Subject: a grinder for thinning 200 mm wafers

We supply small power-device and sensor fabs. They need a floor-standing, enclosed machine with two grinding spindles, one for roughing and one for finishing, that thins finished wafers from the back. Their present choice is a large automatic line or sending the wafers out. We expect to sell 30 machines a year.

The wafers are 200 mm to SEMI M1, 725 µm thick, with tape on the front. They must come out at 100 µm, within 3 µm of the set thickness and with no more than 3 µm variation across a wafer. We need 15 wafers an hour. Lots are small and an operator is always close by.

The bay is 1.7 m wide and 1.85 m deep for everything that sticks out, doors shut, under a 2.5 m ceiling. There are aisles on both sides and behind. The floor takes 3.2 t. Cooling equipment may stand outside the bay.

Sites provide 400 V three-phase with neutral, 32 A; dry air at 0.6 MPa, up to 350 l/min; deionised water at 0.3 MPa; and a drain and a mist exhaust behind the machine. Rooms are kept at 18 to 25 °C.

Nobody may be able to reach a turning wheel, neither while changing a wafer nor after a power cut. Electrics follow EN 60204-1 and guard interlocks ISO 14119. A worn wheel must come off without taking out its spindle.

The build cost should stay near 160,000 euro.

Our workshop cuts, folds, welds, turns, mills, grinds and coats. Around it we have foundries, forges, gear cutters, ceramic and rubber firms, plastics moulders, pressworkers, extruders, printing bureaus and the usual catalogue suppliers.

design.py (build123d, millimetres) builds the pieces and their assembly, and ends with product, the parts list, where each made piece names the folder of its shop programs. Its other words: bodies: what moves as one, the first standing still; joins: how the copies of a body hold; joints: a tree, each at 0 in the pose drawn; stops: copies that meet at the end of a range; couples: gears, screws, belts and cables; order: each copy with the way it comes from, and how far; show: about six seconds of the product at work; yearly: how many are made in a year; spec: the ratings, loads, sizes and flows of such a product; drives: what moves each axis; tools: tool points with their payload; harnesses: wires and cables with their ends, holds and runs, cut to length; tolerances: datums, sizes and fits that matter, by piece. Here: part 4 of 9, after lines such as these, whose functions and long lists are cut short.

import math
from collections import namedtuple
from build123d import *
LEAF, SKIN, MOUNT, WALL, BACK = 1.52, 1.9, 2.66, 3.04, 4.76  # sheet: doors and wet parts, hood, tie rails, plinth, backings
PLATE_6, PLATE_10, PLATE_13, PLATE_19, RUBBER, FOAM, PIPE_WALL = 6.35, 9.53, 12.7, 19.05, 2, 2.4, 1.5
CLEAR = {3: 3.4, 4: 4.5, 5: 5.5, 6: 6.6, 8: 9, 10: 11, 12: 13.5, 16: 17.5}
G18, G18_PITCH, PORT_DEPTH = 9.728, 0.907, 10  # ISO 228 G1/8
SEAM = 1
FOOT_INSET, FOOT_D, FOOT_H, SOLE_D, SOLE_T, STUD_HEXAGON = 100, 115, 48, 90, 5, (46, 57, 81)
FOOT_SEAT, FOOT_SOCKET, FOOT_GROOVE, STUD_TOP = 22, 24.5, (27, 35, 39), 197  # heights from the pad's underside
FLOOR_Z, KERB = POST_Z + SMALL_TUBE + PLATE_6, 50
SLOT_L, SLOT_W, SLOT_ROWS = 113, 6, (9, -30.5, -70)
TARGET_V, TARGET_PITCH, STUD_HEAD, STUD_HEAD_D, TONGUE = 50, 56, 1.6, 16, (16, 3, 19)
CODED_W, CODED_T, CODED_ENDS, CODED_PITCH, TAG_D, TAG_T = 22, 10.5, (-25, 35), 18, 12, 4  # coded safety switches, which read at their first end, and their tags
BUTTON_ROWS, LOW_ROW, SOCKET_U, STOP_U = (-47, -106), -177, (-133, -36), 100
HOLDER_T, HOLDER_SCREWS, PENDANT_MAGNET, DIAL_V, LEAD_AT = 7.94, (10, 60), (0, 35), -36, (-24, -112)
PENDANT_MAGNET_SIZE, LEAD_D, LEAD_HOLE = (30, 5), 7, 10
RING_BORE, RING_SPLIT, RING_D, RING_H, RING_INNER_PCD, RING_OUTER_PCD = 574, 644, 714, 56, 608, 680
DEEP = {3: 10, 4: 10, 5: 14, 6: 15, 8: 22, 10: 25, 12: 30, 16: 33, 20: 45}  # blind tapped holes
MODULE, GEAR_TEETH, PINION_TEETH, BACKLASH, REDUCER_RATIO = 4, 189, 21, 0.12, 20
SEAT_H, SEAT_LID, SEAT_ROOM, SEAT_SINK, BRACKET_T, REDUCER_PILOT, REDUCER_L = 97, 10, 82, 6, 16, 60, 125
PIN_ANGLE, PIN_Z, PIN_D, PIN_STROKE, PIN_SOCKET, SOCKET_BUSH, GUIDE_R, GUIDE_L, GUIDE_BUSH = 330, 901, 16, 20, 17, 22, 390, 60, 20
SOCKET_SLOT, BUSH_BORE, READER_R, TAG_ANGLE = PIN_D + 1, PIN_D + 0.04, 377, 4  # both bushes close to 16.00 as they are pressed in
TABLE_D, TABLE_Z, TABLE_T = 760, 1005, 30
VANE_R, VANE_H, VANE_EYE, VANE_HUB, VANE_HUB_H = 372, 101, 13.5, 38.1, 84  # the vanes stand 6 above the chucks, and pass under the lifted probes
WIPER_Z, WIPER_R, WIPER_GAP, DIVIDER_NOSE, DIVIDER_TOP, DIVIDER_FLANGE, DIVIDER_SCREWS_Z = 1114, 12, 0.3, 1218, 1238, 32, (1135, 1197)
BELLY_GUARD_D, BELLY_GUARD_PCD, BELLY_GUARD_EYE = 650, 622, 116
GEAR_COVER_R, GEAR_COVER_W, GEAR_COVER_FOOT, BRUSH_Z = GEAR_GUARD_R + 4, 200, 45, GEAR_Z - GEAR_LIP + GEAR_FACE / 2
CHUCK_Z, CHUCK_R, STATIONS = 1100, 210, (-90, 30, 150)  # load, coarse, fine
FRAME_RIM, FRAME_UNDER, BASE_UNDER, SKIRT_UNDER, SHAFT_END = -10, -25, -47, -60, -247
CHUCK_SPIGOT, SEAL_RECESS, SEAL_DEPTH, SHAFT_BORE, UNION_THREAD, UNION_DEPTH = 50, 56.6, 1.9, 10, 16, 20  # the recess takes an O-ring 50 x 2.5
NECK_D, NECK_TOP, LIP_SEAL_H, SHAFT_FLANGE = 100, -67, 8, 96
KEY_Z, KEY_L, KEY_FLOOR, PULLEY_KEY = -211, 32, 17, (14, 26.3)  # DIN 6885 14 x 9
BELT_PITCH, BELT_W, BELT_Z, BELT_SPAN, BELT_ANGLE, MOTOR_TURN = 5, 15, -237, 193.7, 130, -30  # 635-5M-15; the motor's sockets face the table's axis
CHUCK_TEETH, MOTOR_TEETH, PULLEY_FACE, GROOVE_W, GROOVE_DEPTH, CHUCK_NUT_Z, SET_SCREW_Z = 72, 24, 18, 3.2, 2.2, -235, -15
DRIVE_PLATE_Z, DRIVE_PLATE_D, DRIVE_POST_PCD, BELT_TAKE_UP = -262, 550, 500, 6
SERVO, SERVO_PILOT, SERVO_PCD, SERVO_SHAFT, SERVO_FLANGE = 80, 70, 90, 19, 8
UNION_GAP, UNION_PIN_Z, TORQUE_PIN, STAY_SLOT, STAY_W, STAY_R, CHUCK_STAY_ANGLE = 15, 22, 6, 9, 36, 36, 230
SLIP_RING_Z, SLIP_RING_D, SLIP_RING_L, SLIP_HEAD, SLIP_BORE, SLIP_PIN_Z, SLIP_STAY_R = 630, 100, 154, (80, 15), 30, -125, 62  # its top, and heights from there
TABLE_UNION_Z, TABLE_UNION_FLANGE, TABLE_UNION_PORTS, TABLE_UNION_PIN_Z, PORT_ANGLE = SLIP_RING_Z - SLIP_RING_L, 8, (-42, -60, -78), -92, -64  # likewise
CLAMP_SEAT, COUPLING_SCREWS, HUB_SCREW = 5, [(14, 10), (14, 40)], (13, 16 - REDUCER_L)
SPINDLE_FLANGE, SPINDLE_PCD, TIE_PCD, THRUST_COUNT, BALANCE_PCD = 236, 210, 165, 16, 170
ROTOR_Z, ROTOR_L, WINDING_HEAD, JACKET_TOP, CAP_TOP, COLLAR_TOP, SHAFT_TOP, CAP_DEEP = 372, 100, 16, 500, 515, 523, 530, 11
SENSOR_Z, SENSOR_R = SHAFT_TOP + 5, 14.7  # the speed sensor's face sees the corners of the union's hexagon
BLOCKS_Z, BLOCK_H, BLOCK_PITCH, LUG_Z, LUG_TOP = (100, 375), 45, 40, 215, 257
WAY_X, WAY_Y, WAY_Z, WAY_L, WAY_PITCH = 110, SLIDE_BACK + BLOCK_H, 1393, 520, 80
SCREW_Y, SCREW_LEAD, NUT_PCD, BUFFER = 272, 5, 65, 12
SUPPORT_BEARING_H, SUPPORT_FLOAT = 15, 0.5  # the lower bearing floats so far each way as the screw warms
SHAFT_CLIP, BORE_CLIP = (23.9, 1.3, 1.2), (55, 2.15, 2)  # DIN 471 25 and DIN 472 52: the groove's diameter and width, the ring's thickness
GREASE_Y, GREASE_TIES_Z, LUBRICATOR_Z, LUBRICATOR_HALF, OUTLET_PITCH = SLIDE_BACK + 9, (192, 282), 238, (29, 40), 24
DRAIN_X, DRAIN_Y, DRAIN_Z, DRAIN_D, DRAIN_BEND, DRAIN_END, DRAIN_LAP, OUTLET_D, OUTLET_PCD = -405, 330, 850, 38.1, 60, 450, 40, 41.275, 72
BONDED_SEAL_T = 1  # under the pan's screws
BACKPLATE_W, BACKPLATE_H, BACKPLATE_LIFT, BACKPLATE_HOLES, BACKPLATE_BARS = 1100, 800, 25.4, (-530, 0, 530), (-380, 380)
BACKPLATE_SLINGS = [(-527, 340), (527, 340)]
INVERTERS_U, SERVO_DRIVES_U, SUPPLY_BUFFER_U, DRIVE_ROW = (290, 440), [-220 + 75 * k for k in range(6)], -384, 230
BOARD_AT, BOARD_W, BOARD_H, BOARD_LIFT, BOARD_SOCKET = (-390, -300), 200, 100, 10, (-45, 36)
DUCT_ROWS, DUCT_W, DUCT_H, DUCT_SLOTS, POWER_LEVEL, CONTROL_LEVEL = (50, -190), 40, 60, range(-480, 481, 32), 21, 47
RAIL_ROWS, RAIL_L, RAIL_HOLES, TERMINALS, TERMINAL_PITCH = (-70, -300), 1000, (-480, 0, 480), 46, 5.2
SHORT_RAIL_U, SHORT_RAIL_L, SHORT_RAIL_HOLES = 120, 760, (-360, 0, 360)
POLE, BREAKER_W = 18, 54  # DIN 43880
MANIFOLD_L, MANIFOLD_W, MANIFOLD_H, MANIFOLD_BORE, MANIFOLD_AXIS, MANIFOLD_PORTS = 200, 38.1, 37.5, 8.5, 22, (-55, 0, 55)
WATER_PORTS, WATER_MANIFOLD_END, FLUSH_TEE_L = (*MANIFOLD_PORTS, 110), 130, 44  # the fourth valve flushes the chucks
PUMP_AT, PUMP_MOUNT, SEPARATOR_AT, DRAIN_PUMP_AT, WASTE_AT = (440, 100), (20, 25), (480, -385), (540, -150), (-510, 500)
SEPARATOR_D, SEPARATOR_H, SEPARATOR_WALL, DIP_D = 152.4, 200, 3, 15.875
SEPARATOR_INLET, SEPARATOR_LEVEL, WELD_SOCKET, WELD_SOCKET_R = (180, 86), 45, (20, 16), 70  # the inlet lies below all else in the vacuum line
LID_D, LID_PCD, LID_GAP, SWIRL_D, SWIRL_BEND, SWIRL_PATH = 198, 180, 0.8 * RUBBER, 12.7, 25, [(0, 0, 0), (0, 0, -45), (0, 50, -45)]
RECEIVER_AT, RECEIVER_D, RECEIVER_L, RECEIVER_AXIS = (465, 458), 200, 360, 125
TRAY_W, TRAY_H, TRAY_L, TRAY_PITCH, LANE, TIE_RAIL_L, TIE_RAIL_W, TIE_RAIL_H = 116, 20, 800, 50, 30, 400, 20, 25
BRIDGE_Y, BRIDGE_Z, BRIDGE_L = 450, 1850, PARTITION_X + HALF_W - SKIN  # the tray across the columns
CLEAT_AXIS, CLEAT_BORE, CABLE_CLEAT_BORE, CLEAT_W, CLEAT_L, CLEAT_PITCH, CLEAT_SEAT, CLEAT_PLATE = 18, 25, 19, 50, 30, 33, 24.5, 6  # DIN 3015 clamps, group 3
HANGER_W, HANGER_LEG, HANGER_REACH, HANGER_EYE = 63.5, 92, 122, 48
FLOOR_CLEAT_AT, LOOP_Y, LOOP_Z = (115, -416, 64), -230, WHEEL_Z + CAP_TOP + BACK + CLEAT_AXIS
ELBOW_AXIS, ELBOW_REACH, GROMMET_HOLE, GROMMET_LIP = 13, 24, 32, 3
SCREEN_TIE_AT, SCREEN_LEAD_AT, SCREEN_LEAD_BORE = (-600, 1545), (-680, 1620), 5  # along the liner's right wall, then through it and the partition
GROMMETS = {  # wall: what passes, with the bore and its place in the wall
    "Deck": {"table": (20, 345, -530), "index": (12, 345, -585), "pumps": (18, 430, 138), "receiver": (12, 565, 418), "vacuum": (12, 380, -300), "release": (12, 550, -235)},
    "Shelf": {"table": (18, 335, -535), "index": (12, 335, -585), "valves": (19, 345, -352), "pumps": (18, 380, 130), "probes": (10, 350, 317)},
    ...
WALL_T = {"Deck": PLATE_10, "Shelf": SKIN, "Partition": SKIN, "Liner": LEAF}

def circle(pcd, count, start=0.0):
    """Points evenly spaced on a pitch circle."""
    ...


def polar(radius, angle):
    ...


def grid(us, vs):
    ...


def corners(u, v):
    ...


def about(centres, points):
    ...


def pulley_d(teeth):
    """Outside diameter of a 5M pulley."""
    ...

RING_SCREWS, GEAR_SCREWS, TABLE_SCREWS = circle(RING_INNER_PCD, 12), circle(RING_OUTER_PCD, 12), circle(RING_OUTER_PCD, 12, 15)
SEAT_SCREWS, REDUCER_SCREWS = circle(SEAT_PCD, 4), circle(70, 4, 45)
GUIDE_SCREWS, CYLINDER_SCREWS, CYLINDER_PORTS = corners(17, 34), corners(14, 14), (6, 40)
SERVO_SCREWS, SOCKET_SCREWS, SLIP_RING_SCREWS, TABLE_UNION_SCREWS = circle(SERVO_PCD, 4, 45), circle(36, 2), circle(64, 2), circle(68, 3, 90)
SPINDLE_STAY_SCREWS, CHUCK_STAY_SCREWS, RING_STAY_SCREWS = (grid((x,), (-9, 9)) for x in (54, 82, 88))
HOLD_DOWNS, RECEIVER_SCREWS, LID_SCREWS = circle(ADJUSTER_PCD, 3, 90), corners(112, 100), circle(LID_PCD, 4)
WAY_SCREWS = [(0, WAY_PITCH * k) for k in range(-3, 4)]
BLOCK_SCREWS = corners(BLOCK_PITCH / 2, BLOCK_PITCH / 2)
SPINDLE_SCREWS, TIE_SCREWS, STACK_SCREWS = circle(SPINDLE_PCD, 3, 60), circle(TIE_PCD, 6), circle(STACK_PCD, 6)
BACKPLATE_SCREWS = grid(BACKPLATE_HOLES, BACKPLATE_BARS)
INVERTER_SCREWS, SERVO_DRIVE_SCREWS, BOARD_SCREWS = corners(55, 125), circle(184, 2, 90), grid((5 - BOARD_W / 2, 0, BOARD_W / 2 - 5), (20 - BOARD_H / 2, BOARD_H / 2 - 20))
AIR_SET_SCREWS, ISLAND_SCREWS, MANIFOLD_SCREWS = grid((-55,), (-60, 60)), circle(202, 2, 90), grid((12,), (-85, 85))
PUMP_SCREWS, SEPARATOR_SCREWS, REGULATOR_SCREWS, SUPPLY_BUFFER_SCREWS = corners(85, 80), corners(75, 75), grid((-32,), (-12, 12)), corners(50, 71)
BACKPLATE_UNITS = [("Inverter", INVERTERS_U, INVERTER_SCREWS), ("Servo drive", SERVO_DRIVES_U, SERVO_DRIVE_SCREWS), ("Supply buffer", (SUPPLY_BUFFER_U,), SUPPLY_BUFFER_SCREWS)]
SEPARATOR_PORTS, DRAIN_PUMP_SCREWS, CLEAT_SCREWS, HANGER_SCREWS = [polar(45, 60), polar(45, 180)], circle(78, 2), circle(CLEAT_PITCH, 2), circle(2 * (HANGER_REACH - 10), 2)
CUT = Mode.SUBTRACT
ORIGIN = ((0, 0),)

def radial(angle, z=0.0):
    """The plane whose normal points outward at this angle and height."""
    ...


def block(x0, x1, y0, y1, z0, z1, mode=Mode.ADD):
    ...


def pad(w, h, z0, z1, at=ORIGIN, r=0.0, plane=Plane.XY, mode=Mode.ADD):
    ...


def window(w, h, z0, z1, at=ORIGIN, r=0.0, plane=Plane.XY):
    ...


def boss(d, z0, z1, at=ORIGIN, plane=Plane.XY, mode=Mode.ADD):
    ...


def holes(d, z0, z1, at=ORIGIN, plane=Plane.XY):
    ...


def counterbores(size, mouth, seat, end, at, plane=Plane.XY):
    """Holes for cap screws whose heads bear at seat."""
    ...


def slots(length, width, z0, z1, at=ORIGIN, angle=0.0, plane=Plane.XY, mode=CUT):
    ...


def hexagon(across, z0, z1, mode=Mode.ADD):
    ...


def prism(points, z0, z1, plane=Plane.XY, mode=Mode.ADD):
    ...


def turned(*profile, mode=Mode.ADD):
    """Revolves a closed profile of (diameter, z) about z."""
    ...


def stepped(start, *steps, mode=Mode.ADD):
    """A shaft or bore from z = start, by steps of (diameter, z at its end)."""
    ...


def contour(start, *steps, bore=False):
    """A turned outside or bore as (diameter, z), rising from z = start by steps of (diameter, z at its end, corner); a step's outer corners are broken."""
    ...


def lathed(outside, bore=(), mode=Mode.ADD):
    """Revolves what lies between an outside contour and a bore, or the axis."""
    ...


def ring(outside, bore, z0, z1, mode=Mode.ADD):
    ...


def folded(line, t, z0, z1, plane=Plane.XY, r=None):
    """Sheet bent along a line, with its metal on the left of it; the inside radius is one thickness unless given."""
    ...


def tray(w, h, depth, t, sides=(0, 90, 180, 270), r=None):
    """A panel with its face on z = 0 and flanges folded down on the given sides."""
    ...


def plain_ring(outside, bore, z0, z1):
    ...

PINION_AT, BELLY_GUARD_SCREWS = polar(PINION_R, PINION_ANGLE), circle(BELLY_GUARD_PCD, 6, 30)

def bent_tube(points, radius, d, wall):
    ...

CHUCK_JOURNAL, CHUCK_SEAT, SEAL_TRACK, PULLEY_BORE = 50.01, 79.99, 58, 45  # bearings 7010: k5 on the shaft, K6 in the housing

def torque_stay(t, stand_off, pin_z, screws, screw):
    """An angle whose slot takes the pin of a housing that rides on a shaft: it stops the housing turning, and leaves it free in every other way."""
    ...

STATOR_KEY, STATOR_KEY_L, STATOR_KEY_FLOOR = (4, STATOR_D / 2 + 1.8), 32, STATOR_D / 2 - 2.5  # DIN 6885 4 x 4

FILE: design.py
# ================================================================ cabinet, valves and separator
def make_backplate():
    with BuildPart() as plate:
        pad(BACKPLATE_W, BACKPLATE_H, -BACK, 0, r=6)
        holes(CLEAR[8], -BACK, 0, BACKPLATE_SCREWS)
        holes(20, -BACK, 0, BACKPLATE_SLINGS)
        holes(5, -BACK, 0, [hole for _, us, screws in BACKPLATE_UNITS for hole in about(grid(us, (DRIVE_ROW,)), screws)]
              + grid(RAIL_HOLES, DUCT_ROWS + RAIL_ROWS[:1]) + about([(SHORT_RAIL_U, 0)], grid(SHORT_RAIL_HOLES, RAIL_ROWS[1:])))
        holes(4.2, -BACK, 0, about([BOARD_AT], BOARD_SCREWS))
    return plate.part


def make_backplate_bar():
    with BuildPart() as bar:  # also stiffens the partition
        pad(BACKPLATE_W, PLATE_19, 0, BACKPLATE_LIFT)
        holes(8, 0, BACKPLATE_LIFT, grid(BACKPLATE_HOLES, (0,)))
    return bar.part


def make_interface_board():
    with BuildPart() as board:  # switches the valves and the lamp for the controller, and gathers their switches
        pad(BOARD_W, BOARD_H, 0, 1.6, r=2)
        holes(3.2, 0, 1.6, BOARD_SCREWS + about([BOARD_SOCKET], circle(47.1, 2)))  # D-sub 25, IEC 60807
    return board.part


def manifold(ports, far_end):
    with BuildPart() as bar:
        block(-MANIFOLD_W / 2, MANIFOLD_W / 2, -MANIFOLD_L / 2, far_end, 0, MANIFOLD_H)
        holes(MANIFOLD_BORE, -ports[-1] - MANIFOLD_BORE, MANIFOLD_L / 2, [(0, MANIFOLD_AXIS)], Plane.XZ)
        holes(G18, MANIFOLD_L / 2 - PORT_DEPTH, MANIFOLD_L / 2, [(0, MANIFOLD_AXIS)], Plane.XZ)
        holes(G18, MANIFOLD_AXIS, MANIFOLD_H, grid((0,), ports))
        holes(CLEAR[6], 0, MANIFOLD_H, MANIFOLD_SCREWS)
    return bar.part


def make_manifold():
    return manifold(MANIFOLD_PORTS, MANIFOLD_L / 2)  # for vacuum


def make_water_manifold():
    return manifold(WATER_PORTS, WATER_MANIFOLD_END)


def make_separator_base():
    with BuildPart() as base:
        pad(175, 175, 0, BACK, r=10)
        holes(CLEAR[6], 0, BACK, SEPARATOR_SCREWS)
    return base.part


def make_separator_shell():
    with BuildPart() as shell:
        ring(SEPARATOR_D, SEPARATOR_D - 2 * SEPARATOR_WALL, 0, SEPARATOR_H)
        holes(WELD_SOCKET[0], 0, SEPARATOR_D, plane=radial(*SEPARATOR_INLET))
    return shell.part


def make_separator_flange():
    with BuildPart() as flange:
        ring(LID_D, SEPARATOR_D + 0.2, -PLATE_10, 0)
        holes(6, -PLATE_10, 0, LID_SCREWS)
    return flange.part


def make_separator_gasket():
    with BuildPart() as gasket:
        ring(LID_D, SEPARATOR_D - 2 * SEPARATOR_WALL, 0, RUBBER)
        holes(CLEAR[6], 0, RUBBER, LID_SCREWS)
    return gasket.part


def make_separator_lid():
    with BuildPart() as lid:  # comes off for cleaning; ports: the dip tube that drains it, to the pump, and the level switch in the middle
        boss(LID_D, 0, PLATE_13)
        holes(G18, 0, PLATE_13, [*SEPARATOR_PORTS, *ORIGIN])
        holes(CLEAR[6], 0, PLATE_13, LID_SCREWS)
    return lid.part


def make_swirl_tube():
    return bent_tube(SWIRL_PATH, SWIRL_BEND, SWIRL_D, PIPE_WALL)  # turns the wet air along the separator's wall


def make_dip_tube():
    return plain_ring(DIP_D, DIP_D - 2 * PIPE_WALL, 8 - SEPARATOR_H, 0)


# ================================================================ holders of hoses and cables
def slotted_tray(length):
    """Three lanes along x, with slots for cable ties on both sides of each."""
    count = int(length / TRAY_PITCH - 1) // 2
    with BuildPart() as channel:
        tray(length + 4 * LEAF, TRAY_W, TRAY_H, LEAF, (90, 270))
        slots(30, 6, -LEAF, 0, grid([TRAY_PITCH * k for k in range(-count, count + 1)], [LANE * (k - 1.5) for k in range(4)]))
    return channel.part


def make_cable_tray():
    return slotted_tray(TRAY_L)


def make_bridge_tray():
    return slotted_tray(BRIDGE_L)


def tie_rail():
    half = [(TIE_RAIL_L / 2, TIE_RAIL_H - MOUNT), (TIE_RAIL_L / 2, 0), (TIE_RAIL_L / 2 + 22, 0)]
    with BuildPart() as rail:
        folded([(-x, z) for x, z in half[::-1]] + half, MOUNT, -TIE_RAIL_W / 2, TIE_RAIL_W / 2, Plane.XZ)
    return rail.part


make_plinth_tie_rail = make_hood_tie_rail = make_liner_tie_rail = tie_rail


def make_belly_guard():
    with BuildPart() as guard:  # two halves round the slip ring keep an arm put through a plinth panel from the table's underside
        boss(BELLY_GUARD_D, -WALL, 0)
        holes(BELLY_GUARD_EYE, -WALL, 0)
        block(-BELLY_GUARD_D, BELLY_GUARD_D, -BELLY_GUARD_D, SEAM, -WALL, 0, CUT)
        fillet(guard.edges().filter_by(Axis.Z), 5)
        slots(SLOT_L, SLOT_W, -WALL, 0, grid((-140, 0, 140), range(80, 171, 30)))
        holes(CLEAR[8], -WALL, 0, BELLY_GUARD_SCREWS[:3])
    return guard.part


def make_loop_hanger():
    top = CHUCK_Z + DRIVE_PLATE_Z
    half = [(HANGER_LEG, SLIP_RING_Z), (HANGER_LEG, top - BACK), (HANGER_REACH, top - BACK)]
    with BuildPart() as hanger:  # carries the slip ring on the table's axis
        folded([(-x, z) for x, z in half[::-1]] + half, BACK, -HANGER_W / 2, HANGER_W / 2, Plane.XZ, 2 * BACK)
        holes(HANGER_EYE, SLIP_RING_Z, SLIP_RING_Z + BACK)
        holes(CLEAR[5], SLIP_RING_Z, SLIP_RING_Z + BACK, SLIP_RING_SCREWS)
        holes(CLEAR[5], top - BACK, top, HANGER_SCREWS)
    return hanger.part


def make_ring_stay():
    upper, lower = SLIP_RING_Z + SLIP_PIN_Z - FLOOR_Z, TABLE_UNION_Z + TABLE_UNION_PIN_Z - FLOOR_Z
    with BuildPart() as stay:  # a fork: the pins of union and slip ring slide into it as the table is lowered
        torque_stay(BACK, SLIP_STAY_R, upper, RING_STAY_SCREWS, 6)
        slots(2 * (upper - lower + STAY_SLOT), STAY_SLOT, SLIP_STAY_R, SLIP_STAY_R + BACK, [(0, upper)], 90, Plane.YZ)
    return stay.part


def make_loop_bracket():
    half = [(60, -60), (CLEAT_W / 2 + 2, LOOP_Y + 30), (CLEAT_W / 2 + 2, LOOP_Y - CLEAT_L / 2)]
    with BuildPart() as bracket:  # its ring lies under all six of the motor's tie screws
        prism([(-x, y) for x, y in half] + half[::-1], 0, BACK)
        fillet(bracket.edges().filter_by(Axis.Z), 4)
        boss(TIE_PCD + 20, 0, BACK)
        holes(TIE_PCD - 20, 0, BACK)
        block(-12, 12, 0, TIE_PCD, 0, BACK, CUT)  # water runs off the cap here
        holes(CLEAR[8], 0, BACK, TIE_SCREWS)
        holes(6, 0, BACK, about([(0, LOOP_Y)], CLEAT_SCREWS))
    return bracket.part


# ================================================================ sockets, terminals and hose ports of bought units
UP, DOWN, EAST, WEST, NORTH, SOUTH = (0, 0, 1), (0, 0, -1), (1, 0, 0), (-1, 0, 0), (0, 1, 0), (0, -1, 0)
SERVO_L, BRAKE_SERVO_L, ISLAND_PITCH, HOSE_DEPTH, PUMP_EXHAUST = 112, 148, 22, 12, (35, -120, 195)
FAN_KINDS = {-1: "Intake fan", 1: "Exhaust fan"}  # in the cabinet's front and rear door
RECEPTACLES = {"M8": 8, "M12": 12, "M17": 17, "M23": 23, "gland": 18}
POCKETS = {"RJ45": (12, 8), "USB-A": (13, 5.5), "D-sub 9": (17, 8), "D-sub 25": (39, 8), "pluggable 5.08 6": (31, 8), "pluggable 3.81 3": (12, 7)}


def mouth(kind, x, y, z, out, row=None):
    return kind, Plane((x, y, z), x_dir=row or (NORTH if out[0] else EAST), z_dir=out)


def terminals(count, pitch, x, y, z, out=None):
    return mouth(f"ferrule {count} {pitch}", x, y, z, out or (NORTH if y > 0 else SOUTH))


def strip_rows(**rows):
    """Rows of a terminal strip by first terminal and count: the cabinet's side above, the field's below."""
    return {name + side: terminals(count, TERMINAL_PITCH, TERMINAL_PITCH * (first + (count - TERMINALS) / 2), y, 22)
            for name, (first, count) in rows.items() for side, y in (("", 26), (" out", -26))}


VALVE_SOCKETS, RELEASE_PORT = {"hose": mouth("hose 8", 32, 0, 20, EAST), "coil": mouth("M8 4", 0, 0, 80, UP)}, Plane((35, -44, 16), x_dir=SOUTH, z_dir=EAST)
ISLAND_PORTS = [Plane((-35, ISLAND_PITCH * (k - 3), 16), x_dir=NORTH, z_dir=WEST) for k in range(6)]  # two for the index pin, and one for each probe
SOCKETS = {
    **{name: {"power": mouth("M17 7", 0, 54, length - 39, NORTH), "encoder": mouth("M12 4", 0, 54, length - 14, NORTH)}
       for name, length in (("Chuck motor", SERVO_L), ("Feed motor", BRAKE_SERVO_L))},
    "Index motor": {"power": mouth("M17 7", 16, 0, BRAKE_SERVO_L + 10, UP), "encoder": mouth("M12 4", -16, 0, BRAKE_SERVO_L + 10, UP)},
    "Spindle socket": {"power": mouth("M23 8", 0, -24, BACK + CLEAT_AXIS, SOUTH), "cups": mouth("solder", 0, 0, 24, DOWN)},
    "Servo drive": {"power": mouth("pluggable 5.08 6", 0, 82, 60, NORTH, UP), "encoder": mouth("D-sub 9", 0, 82, 120, NORTH, UP),
                    **{k: mouth("pluggable 3.81 3", -17, 82, z, NORTH, UP) for k, z in enumerate((28, 90))},  # limit switches
                    "mains": terminals(5, 7.5, 0, -82, 30), "control": terminals(10, 3.81, 0, -82, 55),  # both loop through by terminals of their own
                    "bus in": mouth("RJ45", 0, 42, 160, UP), "bus out": mouth("RJ45", 0, 66, 160, UP)},
    "Inverter": {"power": terminals(6, 8, 0, 114, 120), "speed": terminals(3, 3.81, 40, 114, 70), "mains": terminals(4, 8, 0, -114, 62), "control": terminals(13, 3.81, -32, -114, 74),
                 "sense": terminals(3, 8, 42, -114, 62),  # a second terminal on each motor phase
                 "bus in": mouth("RJ45", 0, -10, 170, UP), "bus out": mouth("RJ45", 0, -40, 170, UP)},
    "Slip ring rotor": {f"{way} {k}": mouth("lead", *polar(19.5, station + turn), 0, UP) for k, station in enumerate(STATIONS, 1) for way, turn in (("power", 42), ("encoder", 78))},
    "Slip ring stator": {f"{way} {k}": mouth("lead", 16 * (k - 2), -SLIP_RING_D / 2 - 8, z - SLIP_RING_L, SOUTH) for k in (1, 2, 3) for way, z in (("power", 26), ("encoder", 40))},
    "Table union rotor": {k: mouth("hose 8", *polar(8, station), 0, UP) for k, station in enumerate(STATIONS, 1)},
    "Table union housing": {k: ("hose 8", radial(PORT_ANGLE, z).offset(45)) for k, z in enumerate(TABLE_UNION_PORTS, 1)},
    "Gauge amplifier": {**{k + 1: mouth("M8 4", 16 * (k - 1.5), -58, 35, SOUTH) for k in range(4)}, "supply": terminals(2, 5, -22, 50, 45), "link": terminals(3, 5, 8, 50, 45)},
    "Terminal strip": strip_rows(pendant=(0, 14), station=(15, 4), bond=(21, 2), level=(0, 3), leak=(3, 3), flood=(6, 3), drain=(9, 2), flush=(11, 4), inlet=(15, 2),
                                 coarse=(17, 2), fine=(19, 2), pump=(22, 4), first=(27, 8), second=(35, 11)),  # the last two rows are bridged
    "Earth terminal": {"line": terminals(3, 12, 0, -26, 22), "load": terminals(3, 12, 0, 26, 22)},
    **{name + " breaker": {"line": terminals(poles, POLE, 0, -42.5, 30), "load": terminals(poles, POLE, 0, 42.5, 30)} for name, poles in (("Main", 4), ("Branch", 3), ("Pump", 3), ("Auxiliary", 3))},
    "Contactor": {"lower": terminals(3, 14, 0, -42.5, 26), "upper": terminals(3, 14, 0, 42.5, 26), "coil": terminals(4, 8, 0, 42.5, 52)},
    "Pump contactor": {"lower": terminals(3, 14, 0, -42.5, 26), "upper": terminals(3, 14, 0, 42.5, 26), "coil": terminals(2, 8, 0, -42.5, 52)},
    "Branch busbar": {"in": terminals(3, POLE, -BREAKER_W, -58, 30)},
    "Auxiliary busbar": {"in": terminals(3, POLE, BREAKER_W / 2, -58, 30), "out": terminals(3, POLE, -BREAKER_W / 2, -58, 30)},
    "Power supply": {"mains": terminals(4, 7.5, 0, 62.5, 28), "output": terminals(3, 7.5, 0, -62.5, 47)},
    "Circuit protector": {"supply": terminals(2, 7.5, -10, -45, 47), "channels": terminals(8, 5, -10, 45, 47)},
    "Supply buffer": {"input": terminals(2, 7.5, 32, -62, 47), "output": terminals(1, 7.5, 0, -62, 47), "alarm": terminals(2, 3.81, -32, -62, 47)},
    "Standstill monitor": {"motor": terminals(3, 7, 0, 50, 28), "signal": terminals(5, 3.81, 0, 50, 52)},  # its supply loops through
    "Safety relay": {**{k: terminals(5, 3.81, x, 50, z) for k, (x, z) in enumerate(grid((-33, -11), (38, 58)), 1)}, "stops": terminals(4, 3.81, -11, -50, 38),
                     "standstill": terminals(4, 3.81, 11, 50, 38), "heads": terminals(3, 3.81, 11, 50, 58), "chucks": terminals(6, 3.5, 33, 50, 38), "index": terminals(2, 3.81, 33, 50, 58),
                     "screen": terminals(4, 3.81, -33, -50, 38), "hatch": terminals(4, 3.81, -33, -50, 58), "station": terminals(4, 3.81, 33, -50, 38), "alarm": terminals(2, 3.81, 33, -50, 58),
                     "contactors": terminals(4, 3.81, 11, -50, 38), "status": terminals(2, 3.81, -11, -50, 58), "supply": terminals(2, 5, 11, -50, 58)},
    "Controller": {"panel": terminals(11, 3.81, -46, 50, 45), "supply": terminals(2, 5, 82, -50, 45), "pendant": terminals(10, 3.81, 50, -50, 45), "status": terminals(2, 3.81, 18, -50, 45),
                   "drain": terminals(2, 5, -14, -50, 45), "link": terminals(3, 5, -46, -50, 45), "level": terminals(3, 3.81, 50, 50, 45), "leak": terminals(3, 3.81, 82, 50, 45),
                   "flood": terminals(3, 3.81, 18, 50, 45), "flush": terminals(4, 3.81, -14, 50, 45), "pump": terminals(2, 5, -78, -50, 45), "inlet": terminals(2, 5, -82, 50, 45),
                   "board": mouth("D-sub 25", -65, 0, 80, UP), "screen": mouth("RJ45", -15, 0, 80, UP), "bus out": mouth("RJ45", 80, 0, 80, UP)},
    "Isolator block": {"line": terminals(5, 13, 0, -35, -70), "load": terminals(5, 13, 0, -35, -34)},
    "Screen case": {"supply": terminals(2, 5, -95, -70, -42, DOWN), "bus": mouth("RJ45", 10, -70, -42, DOWN), **{k: mouth("USB-A", u, -70, -42, DOWN) for k, u in enumerate(SOCKET_U, 1)}},
    "Data socket": {"back": mouth("USB-A", 0, 0, -30, DOWN)},
    "Button bezel": {"contacts": terminals(2, 9, 0, 0, -40, DOWN)},
    "Override base": {"contacts": terminals(3, 6, 0, 0, -40, DOWN)},
    "Stop collar": {"contacts": terminals(4, 4.5, 0, 0, -48, DOWN)},
    "Pendant case": {"lead": mouth("lead", *LEAD_AT, -HOLDER_T - 12, DOWN)},
    "Lamp stand": {"lead": mouth("lead", 0, 0, -14, DOWN)},
    **dict.fromkeys(("Door switch", "Guard lock"), {"lead": mouth("lead", 0, 8, 13, NORTH)}),
    "Speed sensor": {"lead": mouth("lead", 0, 0, 38, UP)},
    "Coded switch": {"lead": mouth("lead", CODED_ENDS[1] - 5, 0, CODED_T, UP)},
    "Flow switch": {"hose": mouth("hose 8", 0, 0, 56, UP), "contact": mouth("M8 3", 0, 19, 36, UP)},
    "Inlet valve": {"hose": mouth("hose 10", 0, 0, 66, UP), "coil": mouth("M8 3", 0, 45, 48, UP)},
    "Probe regulator": {"inlet": mouth("hose 4", 0, 24, 22, NORTH), "outlet": mouth("hose 4", 0, -24, 22, SOUTH)},
    "Probe throttle": {"hose": mouth("hose 4", 0, 0, 18, UP)},
    "Check valve": {"hose": mouth("hose 10", 0, 0, 40, UP)},
    "Flood switch": {"lead": mouth("M8 3", 0, 0, -24, DOWN)},
    "Limit switch": {"lead": mouth("screw", 0, 0, 0, DOWN)},
    **dict.fromkeys(FAN_KINDS.values(), {"lead": mouth("lead", 0, 60, 5, NORTH)}),
    "Spindle stator": {"lead": mouth("lead", -52.5, 0, ROTOR_L + WINDING_HEAD + 5, SOUTH)},
    "Probe body": {"air": mouth("hose 4", 0, 6, 182, NORTH), "lead": mouth("lead", 0, 6, 194, NORTH)},
    "Pin cylinder": {"switches": mouth("lead", 20, -13, 23, EAST)},
    "Guide block": {"hose": mouth("hose 4", 0, 64, WAY_Y - GREASE_Y, NORTH)},
    "Ball nut": {"hose": mouth("hose 4", 0, -24, 26, UP)},
    "Lubricator": {k: mouth("hose 4", -4, 0, OUTLET_PITCH * (k - 2), WEST) for k in range(5)},
    "Hose elbow": {"hose": mouth("hose 8", ELBOW_REACH, 0, ELBOW_AXIS, EAST)},
    "Suction elbow": {"hose": mouth("hose 10", ELBOW_REACH, 0, ELBOW_AXIS, EAST)},
    "Hose fitting": {"hose": mouth("hose 10", 0, 0, 22, UP)},
    "Cylinder fitting": {"hose": mouth("hose 4", 0, 0, 16, UP)},
    "Bulkhead union": {"hose": mouth("hose 10", 0, 0, -26, DOWN)},
    "Coolant union": {"hose": mouth("hose 8", 0, 0, -26, DOWN)},
    "Flush tee": {"hose": mouth("hose 8", -24, 0, 25, WEST)},
    "Water valve": VALVE_SOCKETS,
    "Vacuum valve": {**VALVE_SOCKETS, "release": mouth("hose 4", -24, -14, 20, SOUTH)},
    "Triple elbow": {k: mouth("hose 4", 20, 0, 13 * k, EAST) for k in (1, 2, 3)},
    "Air set": {"inlet": mouth("hose 10", 0, 85, 155, NORTH), "island": mouth("hose 8", 0, -135, 155, SOUTH), "probes": mouth("hose 4", 16, -135, 140, SOUTH), "switch": mouth("M8 4", 0, -110, 188, UP),
                "coarse": mouth("hose 8", -27, -121, 155, WEST), "fine": mouth("hose 8", -27, -99, 155, WEST), "receiver": mouth("hose 10", -10, -102, 130, DOWN)},
    "Valve island": {"inlet": mouth("hose 8", 35, 49, 16, EAST), "probes": mouth("hose 4", 35, 25, 12, EAST), "coils": mouth("M12 8", 0, -79, 38, UP),
                     **{k + 1: ("hose 4", port) for k, port in enumerate(ISLAND_PORTS[:2])}},
    "Air receiver": {"hose": mouth("hose 10", 0, -100, RECEIVER_AXIS + RECEIVER_D / 2 + 25, UP)},
    "Vacuum pump": {"inlet": mouth("hose 10", -35, -120, 195, UP), "mains": mouth("gland", 0, 40, 210, UP)},
    "Level switch": {"lead": mouth("M8 3", 0, 0, 40, UP)},
    "Leak sensor": {"lead": mouth("lead", 0, 0, 20, UP)},
    "Drain pump": {"inlet": mouth("hose 10", 0, -38, 78, UP), "outlet": mouth("hose 10", 0, -12, 78, UP), "lead": mouth("lead", 0, 40, 64, UP)},
}


def sockets(piece, port_depth=HOSE_DEPTH):
    for kind, plane in SOCKETS[piece].values():
        family, *size = kind.split()
        if family == "hose":
            holes(int(size[0]), -port_depth, 0, plane=plane)
        elif family == "ferrule":
            count, pitch = int(size[0]), float(size[1])
            holes(min(0.7 * pitch, 7), -8, 0, [(pitch * (k - (count - 1) / 2), 0) for k in range(count)], plane)
        elif family in RECEPTACLES:
            boss(RECEPTACLES[family], -20, 0, plane=plane)
        elif kind in POCKETS:
            window(*POCKETS[kind], -13, 0, plane=plane)


# ================================================================ standard parts
CAP_HEAD = {3: (5.5, 2.5), 4: (7, 3), 5: (8.5, 4), 6: (10, 5), 8: (13, 6), 10: (16, 8), 12: (18, 10), 16: (24, 14)}  # head, key
BUTTON_HEAD = {4: (7.6, 2.5), 5: (9.5, 3), 8: (14, 5)}


def make_screw(name):
    standard, size = SCREWS[name].split()
    d, length = map(int, size[1:].split("x"))
    tip = min(0.12 * d, 0.6)
    shank = (0, -length), (d - 2 * tip, -length), (d, tip - length)
    with BuildPart() as screw:
        if standard == "ISO4762":
            head, key = CAP_HEAD[d]
            turned(*shank, (d, 0), (head, 0), (head, 0.9 * d), (head - 0.18 * d, d), (0, d))
            hexagon(key, 0.45 * d, d, CUT)
        elif standard == "ISO7380":
            head, key = BUTTON_HEAD[d]
            turned(*shank, (d, 0), (head, 0), (head, 0.08 * d), (0.9 * head, 0.22 * d), (0.42 * head, 0.55 * d), (0, 0.55 * d))
            hexagon(key, 0.22 * d, d, CUT)
        elif standard == "ISO4017":
            turned(*shank, (d, 0), (1.56 * d, 0), (1.9 * d, 0.1 * d), (1.9 * d, 0.54 * d), (1.56 * d, 0.64 * d), (0, 0.64 * d))
            hexagon(1.6 * d, -length, d, Mode.INTERSECT)
        elif standard == "ISO10642":
            turned(*shank, (d, -0.62 * d), (2.24 * d, 0), (0, 0))
            hexagon(0.6 * d, -0.44 * d, 0, CUT)
        else:
            turned(*shank, (d, 0), (0, 0))
            hexagon(d / 2, -0.47 * d, 0, CUT)
    return screw.part


def hex_body(across, high, bore=0):
    bevel = 0.06 * across
    with BuildPart() as body:
        turned((bore, 0), (0.98 * across, 0), (1.17 * across, bevel), (1.17 * across, high - bevel), (0.98 * across, high), (bore, high))
        hexagon(across, 0, high, Mode.INTERSECT)
    return body.part


def plain_rod(start, *steps):
    with BuildPart() as rod:
        stepped(start, *steps)
    return rod.part


def o_ring(bore, cord):
    with BuildPart() as seal:
        Torus((bore + cord) / 2, cord / 2)
    return seal.part


def make_foot_nut():
    return hex_body(46, 25.6, 30)


def make_foot_washer():
    return plain_ring(56, 31, 0, 4)


def make_pinion_washer():
    return plain_ring(28, CLEAR[6], 0, 3)


def make_stud_nut():
    return hex_body(7, 3.2, 4)


def make_panel_nut():
    return hex_body(26, 5, 22)


def make_gland_nut():
    return hex_body(38, 6, 32)


def make_weld_stud():
    return plain_rod(0, (STUD_HEAD_D, STUD_HEAD), (4, STUD_HEAD + 14))


def make_clinch_nut():
    with BuildPart() as nut:
        turned((5, -0.9), (6.4, -0.9), (6.4, 0), (8.7, 0), (8.7, 2), (5, 2))
    return nut.part


def make_standoff():
    return plain_ring(4.2, 3, 0, BOARD_LIFT)


def make_dowel():
    with BuildPart() as dowel:
        turned((0, 0), (8, 0), (10, 1), (10, 39), (8, 40), (0, 40))
    return dowel.part


def make_guide_bush():
    return plain_ring(GUIDE_BUSH + 0.05, BUSH_BORE, 0, 40)


def make_socket_bush():
    with BuildPart() as bush:  # its slot stands upright: it fixes the table's angle, and leaves the pin 0.5 each way in height
        lathed(contour(0, (SOCKET_BUSH + 0.04, 16)))
        slots(SOCKET_SLOT, BUSH_BORE, 0, 16, angle=90)
        chamfer(bush.faces().sort_by(Axis.Z)[-1].inner_wires()[0].edges(), 0.5)
    return bush.part


def make_levelling_stud():
    across, low, high = STUD_HEXAGON
    _, ring_z, ring_top = FOOT_GROOVE
    neck = FOOT_SOCKET - 0.5
    with BuildPart() as stud:  # heights as in its pad; its snap ring is drawn with it
        turned((0, FOOT_SEAT), (14, FOOT_SEAT), (neck, FOOT_SEAT + 3), (neck, ring_z), (neck + 1.6, ring_top - 0.2), (neck, ring_top - 0.2), (neck, FOOT_H + 1),
               (30, FOOT_H + 1), (30, STUD_TOP), (0, STUD_TOP))
        with Locations((0, 0, low)):
            add(hex_body(across, high - low))
    return stud.part


def make_pump_mount():
    with BuildPart() as mount:
        stepped(-6, (6, 0), PUMP_MOUNT)
        holes(6, PUMP_MOUNT[1] - 10, PUMP_MOUNT[1])
    return mount.part


def make_wiper():
    lip = TABLE_Z + VANE_H + WIPER_GAP - WIPER_Z
    half = [(0.5, lip), (1, -2), (3.5, -2), (3.5, 10), (1.1, 10), (1.1, 0)]
    with BuildPart() as wiper:  # grips the lower edge of a sheet
        prism(half + [(-y, z) for y, z in half[::-1]], WIPER_R, VANE_R, Plane.YZ)
    return wiper.part


def make_bonded_seal():
    return plain_ring(14, 8.7, 0, BONDED_SEAL_T)


def make_pendant_grommet():
    with BuildPart() as grommet:
        stepped(-SKIN - 1.5, (LEAD_HOLE + 4, -SKIN), (LEAD_HOLE, 0), (LEAD_HOLE + 4, 1.5))
        holes(LEAD_D + 0.1, -SKIN - 1.5, 1.5)
    return grommet.part


def make_pendant_magnet():
    return plain_rod(0, PENDANT_MAGNET_SIZE)


def make_magnet():
    return plain_rod(0, (15, 4))


def make_face_seal():
    return o_ring(CHUCK_SPIGOT, 2.5)


def make_housing_seal():
    return o_ring(115, 3.5)


def make_jacket_seal():
    return o_ring(145, 3)


def make_lip_seal():
    with BuildPart() as seal:  # one lip keeps the grease in, and one the water out
        turned((80, 0), (80, LIP_SEAL_H), (SEAL_TRACK, LIP_SEAL_H), (SEAL_TRACK, 7.2), (60, 5.5), (SEAL_TRACK, 3.5), (SEAL_TRACK, 2.5), (62, 2.5), (63, 6), (76, 6), (76, 0))
    return seal.part


def make_v_ring():
    top = SKIRT_UNDER - NECK_TOP
    with BuildPart() as seal:  # drawn free: it is stretched onto the shaft, and its lip is pressed back by the lip seal's case
        turned((SEAL_TRACK - 0.8, 2), (61, 2), (71, -0.3), (72, 0.4), (63, 3), (68, 3.5), (68, top), (SEAL_TRACK - 0.8, top))
    return seal.part


def make_slinger():
    with BuildPart() as seal:  # drawn free: it is stretched onto the shaft, and its lip is pressed back by the collar
        turned((29.2, 1.5), (34, 1.5), (42, -0.3), (43, 0.3), (36, 3), (45.5, 4), (45.5, 1.5), (47, 1.5), (47, 6), (29.2, 6))
    return seal.part


def make_chuck_bearing_inner():
    return plain_ring(59.6, 50, 0, 16)


def make_chuck_bearing_outer():
    return plain_ring(80, 59.7, 0, 16)


def make_support_bearing_inner():
    return plain_ring(33.6, 25, 0, SUPPORT_BEARING_H)


def make_support_bearing_outer():
    return plain_ring(52, 33.7, 0, SUPPORT_BEARING_H)


def circlip(outside, bore, t, eyes):
    with BuildPart() as clip:
        ring(outside, bore, 0, t)
        prism([(0, 0), *[(2 * x, 2 * y) for x, y in eyes]], 0, t, mode=CUT)
        boss(4.4, 0, t, eyes)
        holes(2, 0, t, eyes)
    return clip.part


def make_shaft_circlip():
    return circlip(29.5, SHAFT_CLIP[0], SHAFT_CLIP[2], [polar(14.3, a) for a in (-12, 12)])


def make_bore_circlip():
    return circlip(BORE_CLIP[0], 46.5, BORE_CLIP[2], [polar(23, a) for a in (-20, 20)])


def make_thrust_bearing_inner():
    return plain_ring(42, 25, 0, 30)


def make_thrust_bearing_outer():
    return plain_ring(62, 42.1, 0, 30)


def slotted_nut(thread, outside, high):
    with BuildPart() as nut:
        ring(outside, thread, 0, high)
        window(6, 6, 0, high, circle(outside + 1, 4))
    return nut.part


def make_chuck_nut():
    return slotted_nut(40, 58, 11)


def make_rotor_nut():
    return slotted_nut(45, 65, 12)


def make_screw_nut():
    return slotted_nut(25, 38, 9)


def make_pulley_key():
    with BuildPart() as key:
        slots(KEY_L, PULLEY_KEY[0], 0, 9, angle=90, mode=Mode.ADD)
    return key.part


def make_stator_key():
    with BuildPart() as key:
        slots(STATOR_KEY_L, STATOR_KEY[0], 0, STATOR_KEY[0], angle=90, mode=Mode.ADD)
    return key.part


def make_buffer():
    return plain_rod(-6, (6, 0), (16, BUFFER))


def straight_fitting(name, screw, across, bore):
    reach = SOCKETS[name]["hose"][1].origin.Z
    with BuildPart() as fitting:
        stepped(-round(0.65 * screw), (screw, 0), (across - 0.5, reach))
        hexagon(across, 0, 7)
        holes(bore, -screw, reach)
        sockets(name)
    return fitting.part


def make_hose_fitting():
    return straight_fitting("Hose fitting", G18, 17, 6)


def make_cylinder_fitting():
    return straight_fitting("Cylinder fitting", 5, 10, 2.5)


def make_probe_throttle():
    return straight_fitting("Probe throttle", 5, 10, 1)  # its jewel is left out


def make_check_valve():
    return straight_fitting("Check valve", G18, 19, 6)  # keeps the vacuum in the separator when the pump stops


def make_weld_socket():
    return plain_ring(WELD_SOCKET[0], G18, 0, WELD_SOCKET[1])

def swivel_elbow(name, body):
    with BuildPart() as fitting:
        stepped(-6, (G18, 0), (12, ELBOW_AXIS))
        hexagon(13, 0, 4.5)
        boss(body, -7, ELBOW_REACH, plane=radial(0, ELBOW_AXIS))
        holes(5.5, -6, ELBOW_AXIS)
        holes(6, -4, ELBOW_REACH, plane=radial(0, ELBOW_AXIS))
        sockets(name)
    return fitting.part


def make_hose_elbow():
    return swivel_elbow("Hose elbow", 14)


def make_suction_elbow():
    return swivel_elbow("Suction elbow", 16)


def make_triple_elbow():
    with BuildPart() as fitting:
        stepped(-6, (G18, 0), (13, 46))
        hexagon(14, 0, 5)
        hexagon(12, 46, 50)
        for _, branch in SOCKETS["Triple elbow"].values():
            boss(10, -20, 0, plane=branch)
            holes(2.5, -20, 0, plane=branch)
        holes(5, -6, 43)
        sockets("Triple elbow")
    return fitting.part


def make_flush_tee():
    branch = SOCKETS["Flush tee"]["hose"][1]
    with BuildPart() as tee:  # lets water into the release line, to wash the pores of a bare chuck from behind
        stepped(-6, (G18, 0), (14, 10))
        pad(22, 22, 10, FLUSH_TEE_L, r=2)
        boss(14, -13, 0, plane=branch)
        boss(20, 11, 40, [(0, branch.origin.Z)], Plane.XZ)  # the regulator
        stepped(-6, (5, FLUSH_TEE_L - PORT_DEPTH), (G18, FLUSH_TEE_L), mode=CUT)
        holes(5, branch.origin.X, 0, plane=branch)
        sockets("Flush tee")
    return tee.part


def split_clamp(bore):
    with BuildPart() as clamp:  # both halves as one
        pad(CLEAT_W, CLEAT_L, 0, 2 * CLEAT_AXIS, r=5)
        holes(bore, -CLEAT_L, CLEAT_L, plane=radial(90, CLEAT_AXIS))
        holes(10.5, CLEAT_SEAT, 2 * CLEAT_AXIS, CLEAT_SCREWS)
        holes(CLEAR[6], 0, CLEAT_SEAT, CLEAT_SCREWS)
    return clamp.part


def make_hose_clamp():
    return split_clamp(CLEAT_BORE)


def make_cable_clamp():
    return split_clamp(CABLE_CLEAT_BORE)


def make_clamp_plate():
    with BuildPart() as plate:
        pad(CLEAT_W, CLEAT_L, -CLEAT_PLATE, 0)
        holes(6, -CLEAT_PLATE, 0, CLEAT_SCREWS)
    return plate.part


def grommet_name(wall, bore):
    return f"{'Sheet' if WALL_T[wall] == SKIN else wall} grommet {bore}"


GROMMET_SIZES = {grommet_name(wall, bore): (bore, WALL_T[wall]) for wall, ways in GROMMETS.items() for bore, *_ in ways.values()}
GROMMET_SIZES[grommet_name("Liner", SCREEN_LEAD_BORE)] = (SCREEN_LEAD_BORE, LEAF)


def make_grommet(name):
    bore, t = GROMMET_SIZES[name]
    half = [(GROMMET_HOLE, t / 2), (GROMMET_HOLE + 4, t / 2), (GROMMET_HOLE - 2, t / 2 + GROMMET_LIP), (bore, t / 2 + GROMMET_LIP)]
    with BuildPart() as grommet:
        turned(*half, *[(d, -z) for d, z in half[::-1]])
    return grommet.part


def make_drain_sleeve():
    with BuildPart() as sleeve:  # stretched over both pipes
        ring(49, DRAIN_D - 1, -18, 22)
        holes(OUTLET_D - 1, 0, 22)
        for z in (-14, 8):  # worm-drive bands
            ring(50.5, 48, z, z + 9)
            block(24, 33, -9, 9, z, z + 9)
    return sleeve.part


def make_silencer():
    with BuildPart() as silencer:
        turned((0, -6), (G18, -6), (G18, 0), (11, 0), (11, 4), (8, 18), (0, 18))
        hexagon(13, 0, 4)
    return silencer.part


# ================================================================ bought drives and guides
def servo_case(name, length, side_sockets=True):
    """Flange face on z = 0, shaft toward -z."""
    with BuildPart() as case:
        pad(SERVO, SERVO, 0, length - 22, r=5)
        window(28, 28, SERVO_FLANGE, length, corners(SERVO / 2, SERVO / 2), r=6)
        stepped(-3, (SERVO_PILOT - 0.03, 0), (68, length))
        if side_sockets:
            block(-14, 14, 30, 44, length - 52, length - 4)
        sockets(name)
        holes(CLEAR[5], 0, SERVO_FLANGE, SERVO_SCREWS)
        holes(SERVO_SHAFT + 0.05, -3, 40)
    return case.part


def servo_shaft():
    with BuildPart() as shaft:
        boss(SERVO_SHAFT - 0.01, -35, 40)
        block(8.5, 10, -10, 10, -35, -5, CUT)
    return shaft.part


def make_feed_motor():
    return servo_case("Feed motor", BRAKE_SERVO_L)


def make_index_motor():
    return servo_case("Index motor", BRAKE_SERVO_L, side_sockets=False)


def make_chuck_motor():
    return servo_case("Chuck motor", SERVO_L)


make_feed_motor_shaft = make_index_motor_shaft = make_chuck_motor_shaft = servo_shaft


def clamp_slit(size, at):
    """Slits a hub on its +x side, with a screw across the slit."""
    block(0, 25, -0.75, 0.75, at[1] - 10, at[1] + 10, CUT)
    holes(1.8 * size, CLAMP_SEAT, 25, [at], Plane.XZ)
    holes(CLEAR[size], 0, CLAMP_SEAT, [at], Plane.XZ)
    holes(size, -25, 0, [at], Plane.XZ)


def make_reducer():
    with BuildPart() as case:
        stepped(-REDUCER_L, (SERVO - 0.5, 0), (59.97, 3))
        pad(SERVO, SERVO, -REDUCER_L, 23 - REDUCER_L, r=5)
        stepped(-REDUCER_L, (SERVO_PILOT, 4 - REDUCER_L), (40.05, 60 - REDUCER_L), (25.05, 3), mode=CUT)
        holes(6, -12, 0, REDUCER_SCREWS)
        holes(9, 0, SERVO, [HUB_SCREW], Plane.XZ)
        holes(5, -REDUCER_L, 14 - REDUCER_L, SERVO_SCREWS)
    return case.part


def make_reducer_output():
    with BuildPart() as shaft:
        stepped(60.05 - REDUCER_L, (25, 13), (20, 42))
        block(0, 12.5, -3, 3, 16, 40)
        holes(6, 26, 42)
    return shaft.part


def make_reducer_input():
    with BuildPart() as hub:
        boss(40, 6 - REDUCER_L, 60 - REDUCER_L)
        holes(SERVO_SHAFT, 6 - REDUCER_L, 38 - REDUCER_L)
        clamp_slit(4, HUB_SCREW)
    return hub.part


def make_table_bearing_inner():
    with BuildPart() as inner:
        turned((RING_BORE, 0), (RING_SPLIT - 2, 0), (RING_SPLIT - 2, 20), (RING_SPLIT + 14, 28), (RING_SPLIT - 2, 36), (RING_SPLIT - 2, RING_H - 8), (RING_BORE, RING_H - 8))
        counterbores(12, RING_H, 32, 0, RING_SCREWS)
    return inner.part


def make_table_bearing_outer():
    with BuildPart() as outer:
        turned((RING_D, 8), (RING_D, RING_H), (RING_SPLIT - 1.9, RING_H), (RING_SPLIT - 1.9, 36), (RING_SPLIT + 14.1, 28), (RING_SPLIT - 1.9, 20), (RING_SPLIT - 1.9, 8))
        holes(12, RING_H - 26, RING_H, GEAR_SCREWS)
    return outer.part


def make_pin_cylinder():
    with BuildPart() as barrel:
        pad(40, 40, 0, 45, r=4)
        stepped(0, (12.1, 8), (25.05, 18 + PIN_STROKE), mode=CUT)
        holes(CLEAR[5], 0, 45, CYLINDER_SCREWS)
        holes(5, 0, 20, grid((0,), CYLINDER_PORTS), Plane.YZ)
    return barrel.part


def make_pin_piston():
    with BuildPart() as piston:
        stepped(-25, (12, 8), (25, 18))
        holes(6, -25, -13)
    return piston.part


def make_belt():
    def loop(out, mode):
        big, small = pulley_d(CHUCK_TEETH) / 2 + out, pulley_d(MOTOR_TEETH) / 2 + out
        leave = math.degrees(math.acos((big - small) / BELT_SPAN))
        (ax, ay), (bx, by) = polar(big, leave), polar(small, leave)
        with BuildSketch() as outline:
            with BuildLine():
                ThreePointArc((ax, ay), (-big, 0), (ax, -ay))
                Line((ax, -ay), (BELT_SPAN + bx, -by))
                ThreePointArc((BELT_SPAN + bx, -by), (BELT_SPAN + small, 0), (BELT_SPAN + bx, by))
                Line((BELT_SPAN + bx, by), (ax, ay))
            make_face()
        extrude(outline.sketch, BELT_W / 2, both=True, mode=mode)

    with BuildPart() as belt:  # its teeth are left out
        loop(1.7, Mode.ADD)
        loop(0, CUT)
    return belt.part


def make_union_housing():
    with BuildPart() as housing:  # rides on its rotor's bearings
        boss(44, 0, 56)
        boss(TORQUE_PIN, 0, STAY_R + 12, plane=radial(0, UNION_PIN_Z))
        stepped(0, (22.05, 4), (32.05, 24), (22.05, 36), (8, 46), (G18, 56), mode=CUT)
    return housing.part


def make_union_rotor():
    with BuildPart() as rotor:  # its two ball bearings are drawn as a collar
        stepped(-UNION_GAP - 14, (16, -UNION_GAP), (22, 4), (32, 24), (22, 36))
        hexagon(24, -UNION_GAP, -5)
        holes(8, -UNION_GAP - 14, 36)
    return rotor.part


def make_slip_ring_rotor():
    d, high = SLIP_HEAD
    with BuildPart() as rotor:  # the chucks' hoses pass its bore unbroken; its bearings are drawn as a collar
        stepped(-SLIP_RING_L, (d, high - SLIP_RING_L), (50, high + 12 - SLIP_RING_L), (60, -high - 12), (50, -high), (d, 0))
        holes(SLIP_BORE, -SLIP_RING_L, 0)
        holes(5, -DEEP[5], 0, SLIP_RING_SCREWS)
        holes(5, -SLIP_RING_L, DEEP[5] - SLIP_RING_L, TABLE_UNION_SCREWS)
    return rotor.part


def make_slip_ring_stator():
    top, low = -SLIP_HEAD[1] - 2, SLIP_HEAD[1] + 2 - SLIP_RING_L
    with BuildPart() as stator:  # rides on its rotor's bearings
        boss(SLIP_RING_D, low, top)
        block(-28, 28, -SLIP_RING_D / 2 - 8, 0, low, low + 32)
        boss(TORQUE_PIN, 0, SLIP_STAY_R + 14, plane=radial(0, SLIP_PIN_Z))
        stepped(low, (50.05, low + 10), (60.05, top - 10), (50.05, top), mode=CUT)
    return stator.part


def make_table_union_rotor():
    with BuildPart() as rotor:  # hangs under the slip ring; its bearings are drawn as a collar
        stepped(-100, (36, -32), (44, -22), (36, -TABLE_UNION_FLANGE), (SLIP_HEAD[0], 0))
        holes(CLEAR[5], -TABLE_UNION_FLANGE, 0, TABLE_UNION_SCREWS)
        for (_, port), station, z in zip(SOCKETS["Table union rotor"].values(), STATIONS, TABLE_UNION_PORTS):
            holes(6.5, z - 3.5, 0, plane=port)
            holes(6, 8, 18, plane=radial(station, z))
        sockets("Table union rotor")
    return rotor.part


def make_table_union_housing():
    with BuildPart() as housing:  # what passes its seals leaves by the spout below, into the drip tray and away from the slip ring
        stepped(-120, (10, -108), (54, -18))
        boss(TORQUE_PIN, 0, SLIP_STAY_R + 14, plane=radial(0, TABLE_UNION_PIN_Z))
        for (_, port), z in zip(SOCKETS["Table union housing"].values(), TABLE_UNION_PORTS):
            boss(15, -22, 0, plane=port)
            holes(6, -30, 0, plane=port)
            holes(43, z - 4, z + 4)
        stepped(-120, (5, -103), (36.05, -32), (44.05, -22), (36.05, -18), mode=CUT)
        sockets("Table union housing")
    return housing.part


def make_speed_sensor():
    seat = STAY_R + WALL - SENSOR_R
    with BuildPart() as sensor:  # its face is z = 0
        stepped(0, (8, 34), (7, 38))
        hexagon(13, seat, seat + 4)  # lock nut
    return sensor.part


def rail_section(play):
    half = [(14 + play, 0), (14 + play, 8), (10 + play, 12), (10 + play, 16), (14 + play, 20), (14 + play, 26 + play)]
    return half + [(-x, z) for x, z in half[::-1]]


def make_guide_rail():
    with BuildPart() as rail:
        prism(rail_section(0), -WAY_L / 2, WAY_L / 2, Plane.XZ)
        counterbores(8, 26, 14, 0, WAY_SCREWS)
    return rail.part


def grease_port(piece):
    boss(9, -16, 0, plane=SOCKETS[piece]["hose"][1])
    sockets(piece)


def make_lubricator():
    with BuildPart() as unit:  # meters grease to the four blocks and the ball nut
        pad(2 * LUBRICATOR_HALF[0] + 12, 130, 0, 4, r=4, plane=Plane.YZ)
        prism([(4, -65), (24, -65), (24, 0), (60, 36), (60, 65), (4, 65)], -22, 22, Plane.XZ)
        for d, z0, z1 in ((64, 65, 105), (56, 105, 170), (60, 170, 180)):  # drive, cartridge, cap
            boss(d, z0, z1, [(37, 0)])
        for _, outlet in SOCKETS["Lubricator"].values():
            boss(9, -4, 0, plane=outlet)
        sockets("Lubricator")
        holes(CLEAR[5], 0, 4, corners(*LUBRICATOR_HALF), Plane.YZ)
    return unit.part


def make_gear_lubricator():
    with BuildPart() as unit:
        stepped(-WALL - 6, (22, 0), (32, 10), (56, 85), (50, 92))
        holes(4, -WALL - 6, 10)
    return unit.part


def make_gear_brush():
    return plain_ring(20, 4, MODULE * (GEAR_TEETH + 2) / 2 - 1 - GEAR_COVER_R - WALL, -WALL - 6)  # drawn free: the teeth press it back


def make_guide_block():
    with BuildPart() as carriage:
        pad(60, 70, 6, BLOCK_H)
        pad(58, 91, 7, BLOCK_H - 2)
        pad(56, 97, 8, BLOCK_H - 3)  # wipers
        grease_port("Guide block")
        prism(rail_section(0.04), -50, 50, Plane.XZ, CUT)
        holes(8, BLOCK_H - 12, BLOCK_H, BLOCK_SCREWS)
    return carriage.part
